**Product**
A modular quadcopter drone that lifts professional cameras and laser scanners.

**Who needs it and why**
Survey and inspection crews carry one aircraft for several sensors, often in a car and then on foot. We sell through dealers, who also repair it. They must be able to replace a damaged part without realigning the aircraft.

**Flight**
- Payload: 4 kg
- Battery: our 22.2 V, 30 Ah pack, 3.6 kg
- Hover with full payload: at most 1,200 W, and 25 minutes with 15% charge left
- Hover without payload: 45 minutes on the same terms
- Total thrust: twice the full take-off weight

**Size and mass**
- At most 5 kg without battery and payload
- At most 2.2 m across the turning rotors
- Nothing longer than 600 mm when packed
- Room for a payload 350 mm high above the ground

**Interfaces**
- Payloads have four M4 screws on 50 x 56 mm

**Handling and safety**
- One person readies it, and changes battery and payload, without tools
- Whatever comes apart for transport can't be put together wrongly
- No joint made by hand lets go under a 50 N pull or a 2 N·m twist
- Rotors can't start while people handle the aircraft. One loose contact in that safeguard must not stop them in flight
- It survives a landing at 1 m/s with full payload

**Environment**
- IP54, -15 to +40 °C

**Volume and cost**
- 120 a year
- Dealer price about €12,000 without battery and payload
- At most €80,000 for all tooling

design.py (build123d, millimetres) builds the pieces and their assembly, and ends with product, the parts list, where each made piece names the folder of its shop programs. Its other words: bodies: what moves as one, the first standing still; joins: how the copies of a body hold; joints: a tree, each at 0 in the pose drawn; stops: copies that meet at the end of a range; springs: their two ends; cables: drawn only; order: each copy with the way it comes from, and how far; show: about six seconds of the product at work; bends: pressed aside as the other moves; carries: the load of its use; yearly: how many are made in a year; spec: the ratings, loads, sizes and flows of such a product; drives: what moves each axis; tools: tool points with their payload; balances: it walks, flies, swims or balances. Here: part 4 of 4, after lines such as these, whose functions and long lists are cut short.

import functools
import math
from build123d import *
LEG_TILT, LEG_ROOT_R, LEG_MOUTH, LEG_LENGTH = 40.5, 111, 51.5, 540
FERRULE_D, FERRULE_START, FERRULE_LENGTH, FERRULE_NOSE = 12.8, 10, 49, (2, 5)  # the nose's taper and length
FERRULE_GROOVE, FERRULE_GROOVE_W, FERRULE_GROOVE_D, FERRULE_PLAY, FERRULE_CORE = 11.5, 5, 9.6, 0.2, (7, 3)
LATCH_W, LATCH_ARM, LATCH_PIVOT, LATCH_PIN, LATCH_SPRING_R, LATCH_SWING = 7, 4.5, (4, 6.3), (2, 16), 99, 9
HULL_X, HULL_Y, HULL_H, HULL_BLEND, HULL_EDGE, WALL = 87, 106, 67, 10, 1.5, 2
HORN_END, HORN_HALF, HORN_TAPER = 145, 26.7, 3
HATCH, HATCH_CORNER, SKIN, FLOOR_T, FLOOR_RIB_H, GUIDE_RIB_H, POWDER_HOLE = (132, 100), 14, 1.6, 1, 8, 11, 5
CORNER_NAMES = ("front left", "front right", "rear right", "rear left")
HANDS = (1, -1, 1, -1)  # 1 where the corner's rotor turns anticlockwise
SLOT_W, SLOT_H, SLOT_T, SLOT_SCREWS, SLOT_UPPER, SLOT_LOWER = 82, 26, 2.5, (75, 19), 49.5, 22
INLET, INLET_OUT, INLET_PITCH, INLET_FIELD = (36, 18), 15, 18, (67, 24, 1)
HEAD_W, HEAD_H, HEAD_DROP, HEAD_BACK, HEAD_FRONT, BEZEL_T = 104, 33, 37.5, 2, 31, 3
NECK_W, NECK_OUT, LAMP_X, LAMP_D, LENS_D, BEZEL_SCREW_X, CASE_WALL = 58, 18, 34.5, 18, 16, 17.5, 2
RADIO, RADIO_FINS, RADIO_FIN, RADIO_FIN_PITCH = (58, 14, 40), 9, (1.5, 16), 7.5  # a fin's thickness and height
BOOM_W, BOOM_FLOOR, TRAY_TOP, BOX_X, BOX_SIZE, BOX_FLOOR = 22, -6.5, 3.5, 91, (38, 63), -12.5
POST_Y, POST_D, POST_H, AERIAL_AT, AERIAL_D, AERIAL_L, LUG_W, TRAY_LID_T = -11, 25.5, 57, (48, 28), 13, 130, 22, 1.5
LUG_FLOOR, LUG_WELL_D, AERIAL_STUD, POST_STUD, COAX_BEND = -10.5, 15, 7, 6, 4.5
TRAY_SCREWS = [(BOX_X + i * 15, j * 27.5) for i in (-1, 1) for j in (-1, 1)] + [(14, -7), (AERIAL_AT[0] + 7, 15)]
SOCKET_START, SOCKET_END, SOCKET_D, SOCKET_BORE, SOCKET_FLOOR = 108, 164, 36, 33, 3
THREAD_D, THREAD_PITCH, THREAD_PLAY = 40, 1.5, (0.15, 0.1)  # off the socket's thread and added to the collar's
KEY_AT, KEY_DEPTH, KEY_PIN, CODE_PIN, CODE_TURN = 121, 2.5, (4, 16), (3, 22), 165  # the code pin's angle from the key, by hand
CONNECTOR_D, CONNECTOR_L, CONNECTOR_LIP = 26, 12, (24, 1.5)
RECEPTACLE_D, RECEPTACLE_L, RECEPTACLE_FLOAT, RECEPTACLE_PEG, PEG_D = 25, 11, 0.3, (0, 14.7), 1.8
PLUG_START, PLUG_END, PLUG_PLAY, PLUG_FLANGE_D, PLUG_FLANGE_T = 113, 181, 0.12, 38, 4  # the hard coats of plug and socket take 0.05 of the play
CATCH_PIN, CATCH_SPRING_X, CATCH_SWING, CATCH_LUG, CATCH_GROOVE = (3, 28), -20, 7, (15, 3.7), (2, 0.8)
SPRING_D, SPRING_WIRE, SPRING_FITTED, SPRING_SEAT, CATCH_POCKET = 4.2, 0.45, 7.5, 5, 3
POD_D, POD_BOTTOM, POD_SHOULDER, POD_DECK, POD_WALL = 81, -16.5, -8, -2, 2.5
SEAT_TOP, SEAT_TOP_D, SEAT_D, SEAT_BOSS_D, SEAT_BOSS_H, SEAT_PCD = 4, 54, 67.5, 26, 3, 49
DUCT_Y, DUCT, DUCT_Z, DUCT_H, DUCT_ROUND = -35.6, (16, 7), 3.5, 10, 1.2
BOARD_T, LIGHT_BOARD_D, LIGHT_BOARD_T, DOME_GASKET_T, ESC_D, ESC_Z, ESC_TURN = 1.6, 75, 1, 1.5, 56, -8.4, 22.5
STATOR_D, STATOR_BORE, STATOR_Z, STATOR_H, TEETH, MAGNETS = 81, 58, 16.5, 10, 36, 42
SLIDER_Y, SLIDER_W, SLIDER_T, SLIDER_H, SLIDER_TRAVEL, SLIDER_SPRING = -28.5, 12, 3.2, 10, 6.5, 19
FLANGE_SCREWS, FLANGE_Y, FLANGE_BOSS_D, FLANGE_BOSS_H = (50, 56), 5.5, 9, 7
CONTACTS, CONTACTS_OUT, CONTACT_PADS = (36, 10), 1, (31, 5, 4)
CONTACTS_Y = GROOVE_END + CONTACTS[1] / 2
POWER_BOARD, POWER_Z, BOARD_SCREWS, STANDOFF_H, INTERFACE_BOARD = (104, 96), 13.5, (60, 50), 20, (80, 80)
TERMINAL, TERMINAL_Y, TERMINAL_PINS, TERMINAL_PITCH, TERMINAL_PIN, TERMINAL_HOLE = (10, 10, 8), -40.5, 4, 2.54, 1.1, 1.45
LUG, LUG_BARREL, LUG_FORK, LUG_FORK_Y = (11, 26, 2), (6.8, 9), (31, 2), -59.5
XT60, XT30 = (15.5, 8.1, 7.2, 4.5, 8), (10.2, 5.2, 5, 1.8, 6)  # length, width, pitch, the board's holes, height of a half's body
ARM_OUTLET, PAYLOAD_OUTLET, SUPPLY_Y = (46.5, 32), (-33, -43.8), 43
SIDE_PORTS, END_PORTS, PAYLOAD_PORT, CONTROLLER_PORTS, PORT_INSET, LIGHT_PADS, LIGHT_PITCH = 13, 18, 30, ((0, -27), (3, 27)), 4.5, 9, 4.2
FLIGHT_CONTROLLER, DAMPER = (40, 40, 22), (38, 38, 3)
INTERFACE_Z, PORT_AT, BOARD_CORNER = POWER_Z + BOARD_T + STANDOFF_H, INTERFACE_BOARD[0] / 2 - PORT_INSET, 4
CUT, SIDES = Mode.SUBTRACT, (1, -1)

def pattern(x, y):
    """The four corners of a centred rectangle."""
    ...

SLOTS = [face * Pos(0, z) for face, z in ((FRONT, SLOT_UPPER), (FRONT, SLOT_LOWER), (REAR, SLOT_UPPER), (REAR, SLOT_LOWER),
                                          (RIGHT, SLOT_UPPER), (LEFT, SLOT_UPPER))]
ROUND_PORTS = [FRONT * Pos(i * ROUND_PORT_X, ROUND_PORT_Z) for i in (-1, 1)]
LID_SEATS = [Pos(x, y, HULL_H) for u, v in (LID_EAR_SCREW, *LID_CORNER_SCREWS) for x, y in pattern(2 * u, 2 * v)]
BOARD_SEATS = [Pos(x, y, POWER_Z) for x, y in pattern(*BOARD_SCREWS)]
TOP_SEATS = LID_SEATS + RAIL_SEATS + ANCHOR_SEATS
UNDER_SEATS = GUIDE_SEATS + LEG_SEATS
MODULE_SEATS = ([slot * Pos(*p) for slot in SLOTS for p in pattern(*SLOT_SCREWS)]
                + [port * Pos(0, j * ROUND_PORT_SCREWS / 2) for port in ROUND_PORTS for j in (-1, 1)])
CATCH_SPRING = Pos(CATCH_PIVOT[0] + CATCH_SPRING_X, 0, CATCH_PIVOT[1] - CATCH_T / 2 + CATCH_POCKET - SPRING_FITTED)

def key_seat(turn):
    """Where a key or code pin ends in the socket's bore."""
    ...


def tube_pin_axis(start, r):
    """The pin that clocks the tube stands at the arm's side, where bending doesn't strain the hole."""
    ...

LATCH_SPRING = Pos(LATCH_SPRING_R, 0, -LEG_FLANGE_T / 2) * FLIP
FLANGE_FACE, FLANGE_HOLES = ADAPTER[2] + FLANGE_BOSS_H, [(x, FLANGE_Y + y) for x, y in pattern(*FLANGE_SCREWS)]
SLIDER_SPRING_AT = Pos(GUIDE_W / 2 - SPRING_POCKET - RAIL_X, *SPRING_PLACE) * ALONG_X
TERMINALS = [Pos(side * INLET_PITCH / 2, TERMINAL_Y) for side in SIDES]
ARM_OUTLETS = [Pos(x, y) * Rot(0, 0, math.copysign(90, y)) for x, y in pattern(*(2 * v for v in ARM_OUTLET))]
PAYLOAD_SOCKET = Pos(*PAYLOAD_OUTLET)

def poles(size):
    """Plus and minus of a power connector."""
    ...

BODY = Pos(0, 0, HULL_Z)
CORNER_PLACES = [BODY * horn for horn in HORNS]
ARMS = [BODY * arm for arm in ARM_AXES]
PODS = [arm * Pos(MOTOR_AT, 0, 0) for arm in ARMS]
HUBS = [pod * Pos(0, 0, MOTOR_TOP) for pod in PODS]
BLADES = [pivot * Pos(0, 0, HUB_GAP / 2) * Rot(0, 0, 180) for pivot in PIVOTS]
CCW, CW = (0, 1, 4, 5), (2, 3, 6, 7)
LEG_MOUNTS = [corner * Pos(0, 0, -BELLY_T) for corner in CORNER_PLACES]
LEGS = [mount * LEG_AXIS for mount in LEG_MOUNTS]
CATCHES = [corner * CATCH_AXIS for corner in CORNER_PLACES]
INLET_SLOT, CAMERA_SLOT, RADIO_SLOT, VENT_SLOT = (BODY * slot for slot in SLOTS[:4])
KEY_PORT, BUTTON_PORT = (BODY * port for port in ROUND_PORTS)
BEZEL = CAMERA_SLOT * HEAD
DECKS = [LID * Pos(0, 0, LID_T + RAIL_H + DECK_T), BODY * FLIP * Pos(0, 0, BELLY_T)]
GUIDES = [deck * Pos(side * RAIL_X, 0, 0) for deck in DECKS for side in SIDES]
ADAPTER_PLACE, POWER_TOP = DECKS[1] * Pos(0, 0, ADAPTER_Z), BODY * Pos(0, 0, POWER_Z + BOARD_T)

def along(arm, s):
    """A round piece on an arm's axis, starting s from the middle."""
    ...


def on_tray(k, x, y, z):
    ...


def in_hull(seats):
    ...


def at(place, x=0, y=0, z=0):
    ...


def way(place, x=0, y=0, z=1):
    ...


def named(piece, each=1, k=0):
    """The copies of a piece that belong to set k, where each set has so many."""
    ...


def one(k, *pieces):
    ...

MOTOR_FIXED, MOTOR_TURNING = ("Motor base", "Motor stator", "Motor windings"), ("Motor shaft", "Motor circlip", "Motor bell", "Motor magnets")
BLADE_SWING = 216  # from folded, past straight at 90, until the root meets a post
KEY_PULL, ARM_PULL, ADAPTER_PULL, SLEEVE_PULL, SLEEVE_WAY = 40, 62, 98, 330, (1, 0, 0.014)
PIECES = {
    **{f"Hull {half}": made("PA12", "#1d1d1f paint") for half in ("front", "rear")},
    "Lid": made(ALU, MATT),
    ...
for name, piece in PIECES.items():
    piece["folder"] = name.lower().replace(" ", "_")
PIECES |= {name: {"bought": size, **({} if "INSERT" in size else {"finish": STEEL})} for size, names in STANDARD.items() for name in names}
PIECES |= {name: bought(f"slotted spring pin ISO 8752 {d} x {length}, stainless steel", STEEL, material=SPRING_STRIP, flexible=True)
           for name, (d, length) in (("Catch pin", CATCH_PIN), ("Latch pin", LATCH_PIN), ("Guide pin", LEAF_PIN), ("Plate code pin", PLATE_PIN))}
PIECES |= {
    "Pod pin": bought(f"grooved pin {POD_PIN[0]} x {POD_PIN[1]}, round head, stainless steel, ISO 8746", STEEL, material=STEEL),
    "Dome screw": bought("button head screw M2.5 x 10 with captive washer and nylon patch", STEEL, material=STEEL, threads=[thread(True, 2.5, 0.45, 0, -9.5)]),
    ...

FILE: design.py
HULL = ["Hull front-1", "Hull rear-1"]


def hull_at(place):
    """The half of the hull in which a place lies."""
    return HULL[place.position.Y > 0]


BODIES = {"frame": HULL, "arming key": ["Arming key-1", "Key ring-1", "Ribbon-1"]}
JOINTS = [{"name": "arming key", "type": "slide", "on": "frame", "moves": "arming key", "at": at(KEY_PORT), "axis": way(KEY_PORT), "range": [0, KEY_PULL], "loose": True}]
STOPS, SPRINGS, DRIVES = [], [], []
HULL_INSERTS, MODULE_INSERTS = named("Hull insert", len(TOP_SEATS + BOARD_SEATS + UNDER_SEATS)), named("Module insert", len(MODULE_SEATS))
GASKETS = named("Slot gasket", len(SLOTS)) + named("Port gasket", len(ROUND_PORTS))
JOINS = [[insert, hull_at(seat), "press"] for insert, seat in zip(HULL_INSERTS + MODULE_INSERTS, TOP_SEATS + BOARD_SEATS + UNDER_SEATS + MODULE_SEATS)]
JOINS += [[*HULL, "glue"], ["Payload contacts-1", HULL[0], "glue"], *([copy, half, "glue"] for copy in ("Lid gasket-1", "Belly plate-1") for half in HULL)]
JOINS += [[gasket, half, "glue"] for gasket, face in zip(GASKETS, SLOTS + ROUND_PORTS) for half in (HULL if abs(face.position.Y) < 1 else [hull_at(face)])]
JOINS += [["Bezel gasket-1", "Camera case-1", "glue"], ["Damper-1", "Interface board-1", "glue"], ["Flight controller-1", "Damper-1", "glue"], ["Battery pad-1", "Deck-1", "glue"],
          ["Contact pads-1", "Payload adapter-1", "glue"], ["Battery inlet-1", "Inlet plate-1", "glue"], ["Camera-1", "Camera bezel-1", "glue"],
          ["Key ring-1", "Arming key-1", "linked"]]
POWER_SOCKETS, POWER_PLUGS = ([*named(f"Outlet {half}", 4), f"Payload {half}-1"] for half in ("socket", "plug"))
JOINS += [[copy, "Power board-1", "solder"] for copy in POWER_SOCKETS] + [[copy, "Power board-1", "press"] for copy in named("Battery terminal", 2)]
JOINS += [[pin, f"Guide-{k + 1}", "press"] for k in range(len(GUIDES)) for pin in named("Guide pin", 2, k)]
JOINS += [[f"Plate code pin-{k + 1}", f"Guide-{3 * k + 1}", "press"] for k in range(len(DECKS))]
JOINS += [[plug, socket, "press"] for plug, socket in zip(POWER_PLUGS, POWER_SOCKETS)]


def spring(copy, body, seat, length):
    return {"copy": copy, "from": ["frame", at(seat)], "to": [body, at(seat, z=length)]}


for k, latch in enumerate(("battery latch", "payload latch")):
    slider, (button_guide, bar_guide) = f"Slider-{k + 1}", named("Guide", 2, k)
    BODIES[latch] = [slider]
    JOINTS.append({"name": latch, "type": "slide", "on": "frame", "moves": latch, "at": at(DECKS[k], y=SLIDER_Y), "axis": way(DECKS[k], -1, 0, 0),
                   "range": [0, SLIDER_TRAVEL]})
    STOPS += [{"joint": latch, "at": 0, "between": [slider, bar_guide]}, {"joint": latch, "at": SLIDER_TRAVEL, "between": [slider, button_guide]}]
    SPRINGS.append(spring(f"Slider spring-{k + 1}", latch, DECKS[k] * SLIDER_SPRING_AT, SLIDER_SPRING))

BODIES["payload adapter"] = ["Payload adapter-1", "Contact pads-1"]
JOINTS.append({"name": "payload adapter", "type": "slide", "on": "frame", "moves": "payload adapter", "at": at(ADAPTER_PLACE), "axis": way(DECKS[1], 0, -1, 0),
               "range": [0, ADAPTER_PULL], "comes_out": True, "after": {"payload latch": SLIDER_TRAVEL}, "holds_by": ["Slider-2", "Payload adapter-1"]})
STOPS.append({"joint": "payload adapter", "at": 0, "between": ["Payload adapter-1", "Guide-3"]})

for k, outrigger in enumerate(("Right outrigger-1", "Left outrigger-1")):
    JOINS += [[f"Lamp-{k + 1}", "Camera bezel-1", "glue"], [f"Receiver-{k + 1}", outrigger, "glue"], [*one(k, "Anchor pin", "Anchor"), "glue"],
              [*one(k, "Hook", "Anchor pin"), "linked"], [f"Outrigger gasket-{k + 1}", outrigger, "glue"]]


def blade_copies(n):
    """The blade and the sleeve on pivot n."""
    return one(CCW.index(n), "Blade CCW", "Sleeve CCW") if n in CCW else one(CW.index(n), "Blade CW", "Sleeve CW")


def plug_copy(k):
    return f"Arm plug {'CCW' if HANDS[k] > 0 else 'CW'}-{k // 2 + 1}"


def motor_copies(k):
    return one(k, *MOTOR_FIXED, *MOTOR_TURNING) + named("Bearing outer ring", 2, k) + named("Bearing inner ring", 2, k)


for k, corner in enumerate(CORNER_NAMES):
    arm, collar, catch, rotor, leg, latch = (f"{corner} {part}" for part in ("arm", "collar", "catch", "rotor", "leg", "leg latch"))
    hull = hull_at(ARMS[k] * Pos(HORN_END, 0, 0))
    BODIES[arm] = ([plug_copy(k)] + one(k, "Arm connector", "Plug seal", "Arm tube", "Tube pin", "Pod", "Pod pin", "Lead duct", "Seat seal", "Motor seat",
                                        "Thermal pad", "Speed controller", "Light board", "Dome gasket", "Dome", *MOTOR_FIXED)
                   + named("Bearing outer ring", 2, k) + named("Pod insert", 8, k)
                   + [copy for piece in ("Motor screw", "Seat bush", "Seat screw", "Controller screw", "Dome screw") for copy in named(piece, 4, k)])
    BODIES[collar] = one(k, "Collar")
    BODIES[catch] = one(k, "Catch")
    BODIES[rotor] = (one(k, *MOTOR_TURNING, "Hub bracket", "Hub plate") + named("Hub screw", 4, k) + named("Wear washer", 4, k)
                     + [copy for piece in ("Bearing inner ring", "Plate screw", "Pivot sleeve", "Pivot bolt", "Pivot nut") for copy in named(piece, 2, k)])
    BODIES[leg] = one(k, "Ferrule", "Leg rod", "Foot")
    BODIES[latch] = one(k, "Leg latch")
    unscrewed = 360 * math.ceil((ARM_PULL + 1) / THREAD_PITCH)  # off its thread, then back along the tube
    JOINTS += [
        {"name": catch, "type": "hinge", "on": "frame", "moves": catch, "at": at(CATCHES[k]), "axis": way(CATCHES[k]), "range": [0, CATCH_SWING]},
        {"name": arm, "type": "slide", "on": "frame", "moves": arm, "at": at(ARMS[k], SOCKET_END), "axis": way(ARMS[k], 1, 0, 0), "range": [0, ARM_PULL],
         "comes_out": True, "after": {catch: CATCH_SWING, collar: unscrewed}, "holds_by": [*one(k, "Collar"), plug_copy(k)]},
        {"name": collar, "type": "screw", "on": "frame", "moves": collar, "at": at(ARMS[k], SOCKET_END), "axis": way(ARMS[k], 1, 0, 0), "pitch": THREAD_PITCH,
         "range": [0, unscrewed], "comes_out": True, "after": {catch: CATCH_SWING}, "holds_by": one(k, "Catch", "Collar")},
        {"name": rotor, "type": "hinge", "on": arm, "moves": rotor, "at": at(HUBS[k]), "axis": way(HUBS[k], z=HANDS[k])},
        {"name": latch, "type": "hinge", "on": "frame", "moves": latch, "at": at(LEGS[k], LATCH_PIVOT[0], 0, LATCH_PIVOT[1]), "axis": way(LEGS[k], 0, 1, 0),
         "range": [0, LATCH_SWING]},
        {"name": leg, "type": "slide", "on": "frame", "moves": leg, "at": at(LEGS[k], z=LEG_MOUTH), "axis": way(LEGS[k]), "range": [0, 45],
         "comes_out": True, "lifted": True, "after": {latch: LATCH_SWING}, "holds_by": one(k, "Leg latch", "Ferrule")},
    ]
    DRIVES.append({"joint": rotor, "by": one(k, "Motor stator", "Motor magnets"), "rated": 1.3, "peak": 2.2, "speed": 2900 * 6, "brake": False})
    STOPS += [{"joint": catch, "at": angle, "between": [f"Catch-{k + 1}", hull]} for angle in (0, CATCH_SWING)]
    STOPS += [{"joint": latch, "at": 0, "between": one(k, "Leg latch", "Ferrule")}, {"joint": latch, "at": LATCH_SWING, "between": one(k, "Leg latch", "Leg socket")}]
    SPRINGS += [spring(f"Latch spring-{k + 1}", latch, LEG_MOUNTS[k] * LATCH_SPRING, SPRING_FITTED),
                spring(f"Latch spring-{k + 5}", catch, CORNER_PLACES[k] * CATCH_SPRING, SPRING_FITTED)]
    JOINS += [[copy, hull, "glue"] for copy in one(k, "Arm socket", "Key pin", "Code pin")]
    JOINS += [[copy, plug_copy(k), "glue"] for copy in one(k, "Arm connector", "Arm tube")]
    JOINS += [[*one(k, *pair), "glue"] for pair in (
        ("Pod", "Arm tube"), ("Lead duct", "Motor base"), ("Thermal pad", "Motor seat"), ("Dome gasket", "Pod"), ("Leg rod", "Ferrule"), ("Foot", "Leg rod"))]
    JOINS += [[*one(k, *pair), "press"] for pair in (("Key pin", "Arm socket"), ("Code pin", "Arm socket"), ("Pod pin", "Pod"), ("Latch pin", "Leg socket"))]
    JOINS += [[f"Catch pin-{k + 1}", hull, "press"], [f"Tube pin-{k + 1}", plug_copy(k), "press"]]
    JOINS += [[insert, f"Pod-{k + 1}", "press"] for insert in named("Pod insert", 8, k)]
    for j, side in enumerate("AB"):
        n = 2 * k + j
        fold, cover = f"{corner} blade {side}", f"{corner} sleeve {side}"
        BODIES[fold], BODIES[cover] = ([copy] for copy in blade_copies(n))
        JOINTS += [{"name": fold, "type": "hinge", "on": rotor, "moves": fold, "at": at(BLADES[n]), "axis": way(BLADES[n], z=SIDES[j]),
                    "range": [0, BLADE_SWING], "holds_by": [f"Wear washer-{2 * n + 1}", *BODIES[fold]]},
                   {"name": cover, "type": "slide", "on": fold, "moves": cover, "at": at(BLADES[n], 100), "axis": way(BLADES[n], *SLEEVE_WAY),
                    "range": [0, SLEEVE_PULL], "comes_out": True, "after": {fold: 90}, "holds_by": blade_copies(n)}]


def cable(d, finish, body, *points):
    """points: a place, a point in it, and the way the cable runs there."""
    return {"d": d, "finish": finish, "through": [[body, at(place, *point), way(place, *heading)] for place, point, heading in points]}


# Supply rails and what hangs on them
# 22.2 V, 55 A in loaded hover and 140 A in a burst, guarded by the battery's own protection: battery inlet, two 8 AWG leads, lugs, shunt on the power board, then
#   to each arm 35 A peak: soft-starting switch, XT60, two 14 AWG wires, receptacle, plug, two 14 AWG wires, speed controller, three phase leads, motor;
#   to the payload 5 A: fuse, switch, XT30, two 18 AWG wires, payload contacts. They are dead until a seated adapter closes their loop.
# 5 V A and 5 V B, 3 A each: two fused converters on the power board at 5.3 V, supply lead, joined by diodes on the interface board, then
#   flight controller 0.5 A; and, each behind a current-limiting switch and on a lead of its own, radio 0.8 A, two receivers 0.1 A each, camera 0.2 A,
#   and two lamps 0.2 A each, which the pilot switches. No 5 V goes to the payload.
# 5 V, 1 A in each pod: speed controller, light lead, light board 0.12 A.
# The power button, when out, shuts both converters down; the switches of arms and payload then open too.
# The arming key holds two contacts open. Pulled, one closes the arms' switches through the control lead, and the other raises the controllers' enable line.
# Once the flight controller has armed, a latch on the interface board holds the enable line up, and holds the switches closed through the supply lead and a second
# transistor. So no one open contact, wire or plug of key or control lead stops the motors in flight; the latch can't be set while the key is in, and drops on disarming.
# The flight controller reads both of the key's lines ahead of the latch, and disarms when both contacts are open and all rotors have been at or below idle
# for a second. The power button stops the drives at any time.
# Each corner's signal lead has a throttle line of its own, so an arm answers to the corner that it is in. The receivers, with the compasses, share one CAN bus;
# the payload has another, and an Ethernet lead to the radio. The motors have no brakes or encoders, and there is no fan.
# A lead of several cores is one cable, a receiver's two pairs are two, and the plugs of the signal leads are left off
RED_WIRE, BLACK_WIRE = "red rubber", "black rubber"
X, Y, Z, BACK_X, BACK_Y, BACK_Z = (1, 0, 0), (0, 1, 0), (0, 0, 1), (-1, 0, 0), (0, -1, 0), (0, 0, -1)
POWER_FACE, INTERFACE_FACE = POWER_Z + BOARD_T, INTERFACE_Z + BOARD_T

PORT_Z, RECEPTACLE_BACK, CONNECTOR_BACK = INTERFACE_FACE + 1.4, SOCKET_START + SOCKET_FLOOR - RECEPTACLE_L, PLUG_START + CONNECTOR_L
RADIO_BACK, CONTACTS_BACK = HULL_Y - RADIO[2], FLOOR_T + 3
AERIAL_END, POST_END = LUG_FLOOR + AERIAL_STUD, TRAY_TOP + TRAY_LID_T - POST_STUD
CABLES = [
    *(cable(1.2, BLACK_WIRE, "frame", (BODY, (x, math.copysign(FLIGHT_CONTROLLER[1] / 2 + 1, y), INTERFACE_FACE + DAMPER[2] + 14), (0, y, 0)),
            (BODY, (x, y, INTERFACE_FACE + 10), BACK_Z), (BODY, (x, y, INTERFACE_FACE), BACK_Z)) for x, y in CONTROLLER_PORTS),
    *(cable(2.5, wire, "frame", (BODY, (x, SUPPLY_Y, POWER_FACE + 1.4), Y), (BODY, (x, 47, POWER_FACE + 1.4), Y), (BODY, (x, 57, 27.3), Z),
            (BODY, (x, 47, PORT_Z), BACK_Y), (BODY, (x, PORT_AT, PORT_Z), BACK_Y)) for x, wire in ((-END_PORTS, RED_WIRE), (END_PORTS, BLACK_WIRE))),
    cable(2.5, BLACK_WIRE, "frame", (BODY, (0, PORT_AT, PORT_Z), Y), (BODY, (0, 41, PORT_Z), Y), (BODY, (-6, RADIO_BACK - 2, SLOT_UPPER), Y)),
    cable(2.5, BLACK_WIRE, "frame", (BODY, (PAYLOAD_PORT, -PORT_AT, PORT_Z), BACK_Y), (BODY, (PAYLOAD_PORT, -44, PORT_Z), BACK_Y), (BODY, (26, -55, 26), (-0.5, 0, -1)),
          (BODY, (14, -CONTACTS_Y - 2, CONTACTS_BACK), BACK_Z)),
    cable(2.5, "blue rubber", "frame", (BODY, (16, CONTACTS[1] / 2 + 2.5 - CONTACTS_Y, FLOOR_T + 1.5), Y), (BODY, (18, -27, FLOOR_RIB_H + 2.6), Y), (BODY, (18, 46, FLOOR_RIB_H + 2.6), Y),
          (BODY, (9, 59, 21), (-0.3, -0.1, 1)), (BODY, (6, 52, 38.5), Z), (BODY, (6, RADIO_BACK - 2, SLOT_UPPER), Y)),
    cable(2, BLACK_WIRE, "frame", (CAMERA_SLOT, (0, 3 - HEAD_DROP, HEAD_FRONT - 14), BACK_Z), (CAMERA_SLOT, (0, -26, 9), Y), (CAMERA_SLOT, (0, -9, 9), Y),
          (CAMERA_SLOT, (0, 0, 0), BACK_Z), (BODY, (0, -48, PORT_Z), Y), (BODY, (0, -PORT_AT, PORT_Z), Y)),
]
for k, side in enumerate(SIDES):
    wire, lug, pole = (RED_WIRE, BLACK_WIRE)[k], POWER_TOP * TERMINALS[k] * Pos(0, 0, TERMINAL[2]), POWER_TOP * PAYLOAD_SOCKET * poles(XT30)[k]
    CABLES += [
        cable(6, wire, "frame", (INLET_SLOT, (side * INLET_PITCH / 2, 0, SLOT_T - 10), BACK_Z), (BODY, (side * INLET_PITCH / 2, -80, 37.5), (0, 1, -2)),
              (lug, (0, LUG[0] / 2 - LUG[1], LUG_BARREL[0] / 2 + 0.2), Y)),
        cable(2.2, wire, "frame", (pole, (0, 0, 3 * XT30[4]), Z), (pole, (0, -9, 3 * XT30[4] + 9), BACK_Y), (pole, (1, -18, 3 * XT30[4]), (0.3, 0, -1)),
              (BODY, (-12 - side * 2, -CONTACTS_Y - 2, CONTACTS_BACK), BACK_Z)),
        cable(2, BLACK_WIRE, "frame", ((BUTTON_PORT, KEY_PORT)[k], (0, 0, -16), BACK_Z), (BODY, (side * END_PORTS, -46, PORT_Z), Y),
              (BODY, (side * END_PORTS, -PORT_AT, PORT_Z), Y)),
        cable(1.5, BLACK_WIRE, "frame", (CAMERA_SLOT, (side * LAMP_X, 3 - HEAD_DROP, HEAD_FRONT - 12), BACK_Z), (CAMERA_SLOT, (side * 26, -31, 10), (-side, 0.3, 0)),
              (CAMERA_SLOT, (side * 16, -20, 9), Y), (CAMERA_SLOT, (side * 16, -9, 9), Y), (CAMERA_SLOT, (side * 15, 0, 0), BACK_Z),
              (BODY, (side * 3, -78, 26), (0, 1, 0.4)), (BODY, (side * 3, -46, PORT_Z), Y), (BODY, (side * 3, -PORT_AT, PORT_Z), Y)),
        *(cable(1.8, pair, "frame", (BODY, (side * PORT_AT, y, PORT_Z), (side, 0, 0)), (BODY, (side * 45, y, PORT_Z), (side, 0, 0)),
                (on_tray(k, -8, y + 1.5, -1.5), (0, 0, 0), (side, 0, 0)), (on_tray(k, 72, y + 1.5, -1.5), (0, 0, 0), (side, 0, 0)),
                (on_tray(k, BOX_X - 3, y, BOX_FLOOR + 6.9), (0, 0, 0), (side, 0, 0))) for y, pair in ((-1, RED_WIRE), (1, BLACK_WIRE))),
        cable(1.2, "copper", "frame", (on_tray(k, BOX_X, POST_Y, POST_END), (0, 0, 0), BACK_Z), (on_tray(k, BOX_X, POST_Y + COAX_BEND, POST_END - COAX_BEND), (0, 0, 0), Y),
              (on_tray(k, BOX_X + 3, 6, BOX_FLOOR + 6.6), (0, 0, 0), Y)),
        cable(1.4, "copper", "frame", (BODY, (side * 20, RADIO_BACK - 4, SLOT_UPPER), BACK_Y), (BODY, (side * 26, 22, 55), BACK_Y), (BODY, (side * 44, 5.5, 52), (side, 0, 0)),
              (on_tray(k, -8, 5.5, -1.5), (0, 0, 0), (side, 0, 0)), (on_tray(k, 35, 5.5, -1.5), (0, 0, 0), (side, 0, 0)),
              (on_tray(k, AERIAL_AT[0] - 1, 17, 0.5), (0, 0, 0), Y), (on_tray(k, *AERIAL_AT, AERIAL_END), (0, -COAX_BEND, COAX_BEND), Y),
              (on_tray(k, *AERIAL_AT, AERIAL_END), (0, 0, 0), BACK_Z)),
    ]
for k, corner in enumerate(CORNER_NAMES):
    arm, pod, (x, y) = ARMS[k], PODS[k], pattern(2, 2)[k]
    for side, wire, pole, (out, aside, rise) in zip(SIDES, (RED_WIRE, BLACK_WIRE), poles(XT60), ((67, 3, 56), (69, 0, 52))):
        across = side * 5
        CABLES += [cable(3.5, wire, "frame", (POWER_TOP * ARM_OUTLETS[k] * pole, (0, 0, 3 * XT60[4]), Z),
                         (CORNER_PLACES[k], (out, aside - 6 * x * y, rise), (1, x * y / 4, 0.15)), (CORNER_PLACES[k], (86.5, across, 40.5), (1, 0, -3)),
                         (arm, (RECEPTACLE_BACK, across, -3), X)),
                   cable(3.5, wire, f"{corner} arm", (arm, (CONNECTOR_BACK, across, -3), X), (pod, (-120, side * 4, -6), X), (pod, (-55, side * 4, -9), X),
                         (pod, (-25, side * 4, ESC_Z - 2.2), X))]
    CABLES += [cable(2, "white rubber", "frame", (BODY, (x * PORT_AT, y * SIDE_PORTS, PORT_Z), (x, 0, 0)), (BODY, (x * 57, y * 30, PORT_Z), (0, y, 0)),
                     (arm, (80, 0, 5), X), (arm, (RECEPTACLE_BACK, 0, 5), X)),
               cable(2, "white rubber", f"{corner} arm", (arm, (CONNECTOR_BACK, 0, 5), X), (pod, (-120, 0, -3), X), (pod, (-55, 0, -8), X),
                     (pod, (-25, 0, ESC_Z - 2.2), X)),
               *(cable(1.2, wire, f"{corner} arm", (pod, (-2 - side, 10.5, ESC_Z - 0.7), BACK_Y), (pod, (-side, -2, ESC_Z - 1.2), BACK_Y),
                       (pod, (-side * LIGHT_PITCH / 2, -LIGHT_PADS, POD_BOTTOM), BACK_Z)) for side, wire in zip(SIDES, (RED_WIRE, BLACK_WIRE)))]
    CABLES += [cable(3.5, BLACK_WIRE, f"{corner} arm", (pod, (across, -22, -13.7), BACK_Y), (pod, (across, -25, -13.7), BACK_Y), (pod, (across, -32.5, -10.6), (0, -1, 1)),
                     (pod, (across, DUCT_Y, -3.1), Z), (pod, (across, DUCT_Y, STATOR_Z - 2), Z)) for across in (-3.6, 0, 3.6)]


def put(names, place=BODY, heading=Z, travel=30):
    return {"put": names, "from": way(place, *heading), "travel": travel}


def group(name, first, steps, *way_in):
    """Builds a set on the bench and puts it in."""
    return [{"group": name, "steps": [{"put": first}, *steps]}, put(["@" + name], *way_in)]


def module_screws(piece, k):
    """Slots have four screws each; the round ports after them have two."""
    return named(piece, 4, k) if k < len(SLOTS) else named(piece, 2, k + len(SLOTS))


def deck_steps(k):
    steps = group(f"slider {k + 1}", one(k, "Slider"), [put(one(k, "Slider spring"), DECKS[k], BACK_X)], DECKS[k])
    for n, side in enumerate(SIDES, 2 * k):
        leaf = [put(one(n, "Guide spring"), DECKS[k], BACK_Z), put(named("Guide pin", 2, n), DECKS[k], (-side, 0, 0))]
        if side == SIDES[k]:
            leaf.append(put(one(k, "Plate code pin"), DECKS[k], (-side, 0, 0)))
        steps += group(f"guide {n + 1}", one(n, "Guide"), leaf, DECKS[k])
    return steps + [put(named("Front guide screw", 2, k) + named("Rear guide screw", 2, k), DECKS[k], Z, 35)]


def outrigger_steps(k):
    return [put(one(k, "Receiver")), put(one(k, "Aerial"), BODY, BACK_Z), put(one(k, "Aerial nut")), put(one(k, "Outrigger gasket")),
            *group(f"outrigger lid {k + 1}", one(k, "Outrigger lid"), [put(one(k, "Satellite antenna")), put(one(k, "Antenna nut"), BODY, BACK_Z)]),
            put(named("Outrigger screw", len(TRAY_SCREWS), k))]


def leg_steps(k):
    """The leg clicks in past its sprung latch."""
    leg = LEGS[k]
    latch = [*group(f"leg latch {k + 1}", one(k, "Leg latch"), [put(one(k, "Latch spring"))], leg, X), put(one(k, "Latch pin"), leg, Y)]
    rod = group(f"leg {k + 1}", one(k, "Leg rod"), [put(one(k, "Ferrule"), leg, BACK_Z, 40), put(one(k, "Foot"), leg)], leg, Z, 50)
    rod[-1]["aside"] = {f"Leg latch-{k + 1}": [(FERRULE_D - FERRULE_GROOVE_D) / 2 * v for v in way(leg, *X)]}
    return [*group(f"leg socket {k + 1}", one(k, "Leg socket"), latch, BODY, BACK_Z), put(named("Leg screw", 4, k), BODY, BACK_Z), *rod]


def arm_steps(k):
    arm, pod = ARMS[k], PODS[k]
    motor = group(f"motor {k + 1}", motor_copies(k), [put(one(k, "Lead duct"), pod, BACK_Z)], pod)
    steps = [put(one(k, "Arm connector"), arm, BACK_X), put(one(k, "Plug seal"), arm, BACK_X), put(one(k, "Arm tube"), arm, X, 60),
             put(one(k, "Tube pin"), along(arm, 0) * tube_pin_axis(0, 0)), put(one(k, "Collar"), arm, X, 400),
             *group(f"pod {k + 1}", one(k, "Pod"), [put(named("Pod insert", 8, k), pod, BACK_Z)], arm, X, 50),
             put(one(k, "Pod pin"), pod, BACK_Z), put(one(k, "Seat seal"), pod),
             *group(f"drive {k + 1}", one(k, "Motor seat"), [*motor, put(named("Motor screw", 4, k), pod, BACK_Z)], pod),
             *(put(names, pod, BACK_Z) for names in (named("Seat bush", 4, k), named("Seat screw", 4, k), one(k, "Thermal pad"), one(k, "Speed controller"),
                                                     named("Controller screw", 4, k), one(k, "Light board"), one(k, "Dome gasket"), one(k, "Dome"),
                                                     named("Dome screw", 4, k)))]
    washers = named("Wear washer", 4, k)
    hub = [put(names, pod) for names in (named("Pivot sleeve", 2, k), washers[::2], [blade_copies(2 * k + j)[0] for j in (0, 1)], washers[1::2],
                                         one(k, "Hub plate"), named("Plate screw", 2, k))]
    hub += [put(named("Pivot bolt", 2, k), pod), put(named("Pivot nut", 2, k), pod, BACK_Z)]
    steps += [*group(f"propeller {k + 1}", one(k, "Hub bracket"), hub, pod), put(named("Hub screw", 4, k), pod)]
    steps += [put(blade_copies(n)[1:], BLADES[n], SLEEVE_WAY, SLEEVE_PULL) for n in (2 * k, 2 * k + 1)]
    return group(f"arm {k + 1}", [plug_copy(k)], steps, arm, X, 70)


FACES = in_hull(SLOTS + ROUND_PORTS)
MODULES = [
    group("inlet", ["Inlet plate-1"], [put(["Battery inlet-1"], INLET_SLOT)], INLET_SLOT),
    group("camera", ["Camera case-1"], [put(["Bezel gasket-1"], BEZEL),
                                        *group("bezel", ["Camera bezel-1"], [put(["Camera-1", *named("Lamp", 2)], BEZEL, BACK_Z)], BEZEL, Z, 35),
                                        put(named("Bezel screw", 2), BEZEL, BACK_Z)], CAMERA_SLOT),
    group("radio", ["Radio sink-1"], [put(["Radio-1"], RADIO_SLOT, BACK_Z), put(named("Radio screw", 2), RADIO_SLOT)], RADIO_SLOT, Z, 50),
    group("vent", ["Vent plate-1"], [put(["Vent-1"], VENT_SLOT), put(["Vent nut-1"], VENT_SLOT, BACK_Z)], VENT_SLOT),
    group("right outrigger", ["Right outrigger-1"], outrigger_steps(0), FACES[4]),
    group("left outrigger", ["Left outrigger-1"], outrigger_steps(1), FACES[5]),
    [put(["Key socket-1"], KEY_PORT)],
    [put(["Power button-1"], BUTTON_PORT)],
]
ORDER = [{"put": HULL[:1]}, put(HULL[1:], BODY, Y), put(HULL_INSERTS[:-len(UNDER_SEATS)], BODY, Z, 70), put(HULL_INSERTS[-len(UNDER_SEATS):], BODY, BACK_Z)]
ORDER += [put(module_screws("Module insert", k), face) for k, face in enumerate(FACES)]
for k in range(4):
    socket = [put(one(k, "Arm receptacle"), ARMS[k], X, 70), put(one(k, "Receptacle clip"), ARMS[k], BACK_X)]
    ORDER += [*group(f"arm socket {k + 1}", one(k, "Arm socket"), socket, ARMS[k], X, 60), put(one(k, "Key pin"), ARMS[k]),
              put(one(k, "Code pin"), CORNER_PLACES[k] * key_seat(HANDS[k] * CODE_TURN)),
              put([f"Latch spring-{k + 5}"]), put(one(k, "Catch")), put(one(k, "Catch pin"), CATCHES[k], Z, 32)]
ORDER += [{"put": ["Payload contacts-1"], "path": [[0, 0, 30], [0, CONTACTS_Y, 0], [0, 0, HULL_H]]},
          put(["Belly plate-1"], BODY, BACK_Z), *deck_steps(1)]

# The power board is soldered and its terminals are pressed in on the bench; its leads are plugged and screwed on while it lies open under the hatch
ORDER += group("power board", ["Power board-1"], [put(POWER_SOCKETS + named("Battery terminal", 2))], BODY, Z, 70)
ORDER += [put(names, BODY, Z, 70) for names in (named("Standoff", 4), POWER_PLUGS)]
ORDER += [{"put": named("Battery lug", 2), "path": [[0, 0, SLOT_UPPER - POWER_FACE - TERMINAL[2] - LUG_BARREL[0] / 2], [0, -HULL_Y, 0]]}]
for k, face in enumerate(FACES):
    ORDER += [put([GASKETS[k]], face), *MODULES[k], put(module_screws("Module screw", k), face)]
ORDER += [put(names, BODY, Z, 70) for names in (named("Terminal washer", 2), named("Terminal screw", 2), ["Interface board-1"], named("Board screw", 4), ["Damper-1"], ["Flight controller-1"])]
ORDER += [put(names) for names in (["Lid gasket-1"], ["Lid-1"], named("Lid screw", len(LID_SEATS)), named("Rail", 2), named("Rail screw", 4), ["Deck-1"], ["Battery pad-1"])]
ORDER += deck_steps(0)
ORDER += [put(named("Anchor", 2)), put(named("Anchor screw", 4)), put(["Strap-1", *named("Hook", 2)])]
ORDER += [put(one(k, "Anchor pin"), BODY, (side, 0, 0), 15) for k, side in enumerate(SIDES)]
for k in range(4):
    ORDER += leg_steps(k) + arm_steps(k)
ORDER += group("adapter", ["Payload adapter-1"], [put(["Contact pads-1"], DECKS[1], Y)], DECKS[1], BACK_Y, ADAPTER_PULL)
ORDER[-1]["aside"] = {"Slider-2": [SLIDER_TRAVEL * v for v in way(DECKS[1], *BACK_X)]}
ORDER += [put(["Arming key-1"], KEY_PORT), {"put": ["Key ring-1", "Ribbon-1"], "in_place": "opened"}]

FOLDS = [f"{corner} blade {side}" for corner in CORNER_NAMES for side in "AB"]
ROTORS = [f"{corner} rotor" for corner in CORNER_NAMES]
PEAK_THRUST = 57  # twice the take-off weight, shared by four rotors

product = {
    "name": "Modular quadcopter, long arms",
    "yearly": 120,
    "pieces": PIECES,
    "bodies": BODIES,
    "joins": JOINS,
    "joints": JOINTS,
    "stops": STOPS,
    "springs": SPRINGS,
    "bends": [[leaf, "Payload adapter-1"] for leaf in named("Guide spring", 2, 1)],
    "drives": DRIVES,
    "tools": [{"on": "Payload adapter-1", "at": at(ADAPTER_PLACE, 0, FLANGE_Y, FLANGE_FACE), "payload_kg": 4}],
    "balances": True,
    "cables": CABLES,
    "order": ORDER,
    "carries": [{"on": ["Payload adapter-1"], "newtons": 39}, {"on": ["Guide-1", "Guide-2"], "newtons": 35}],
    "show": [
        {"move": {"arming key": KEY_PULL, **{fold: 90 for fold in FOLDS}}, "seconds": 1.5},
        {"move": {rotor: 360 for rotor in ROTORS}, "light": True, "seconds": 1.5},
        {"move": {rotor: 2520 for rotor in ROTORS}, "seconds": 3, "steady": True},
    ],
    "spec": {"grams": 4060, "volts": 22.2, "watts": 1200, "ip": 54,
             "loads": [{"on": "Motor seat-1", "newtons": PEAK_THRUST, "way": way(PODS[0]), "at": at(PODS[0], z=SEAT_TOP)}]},
}
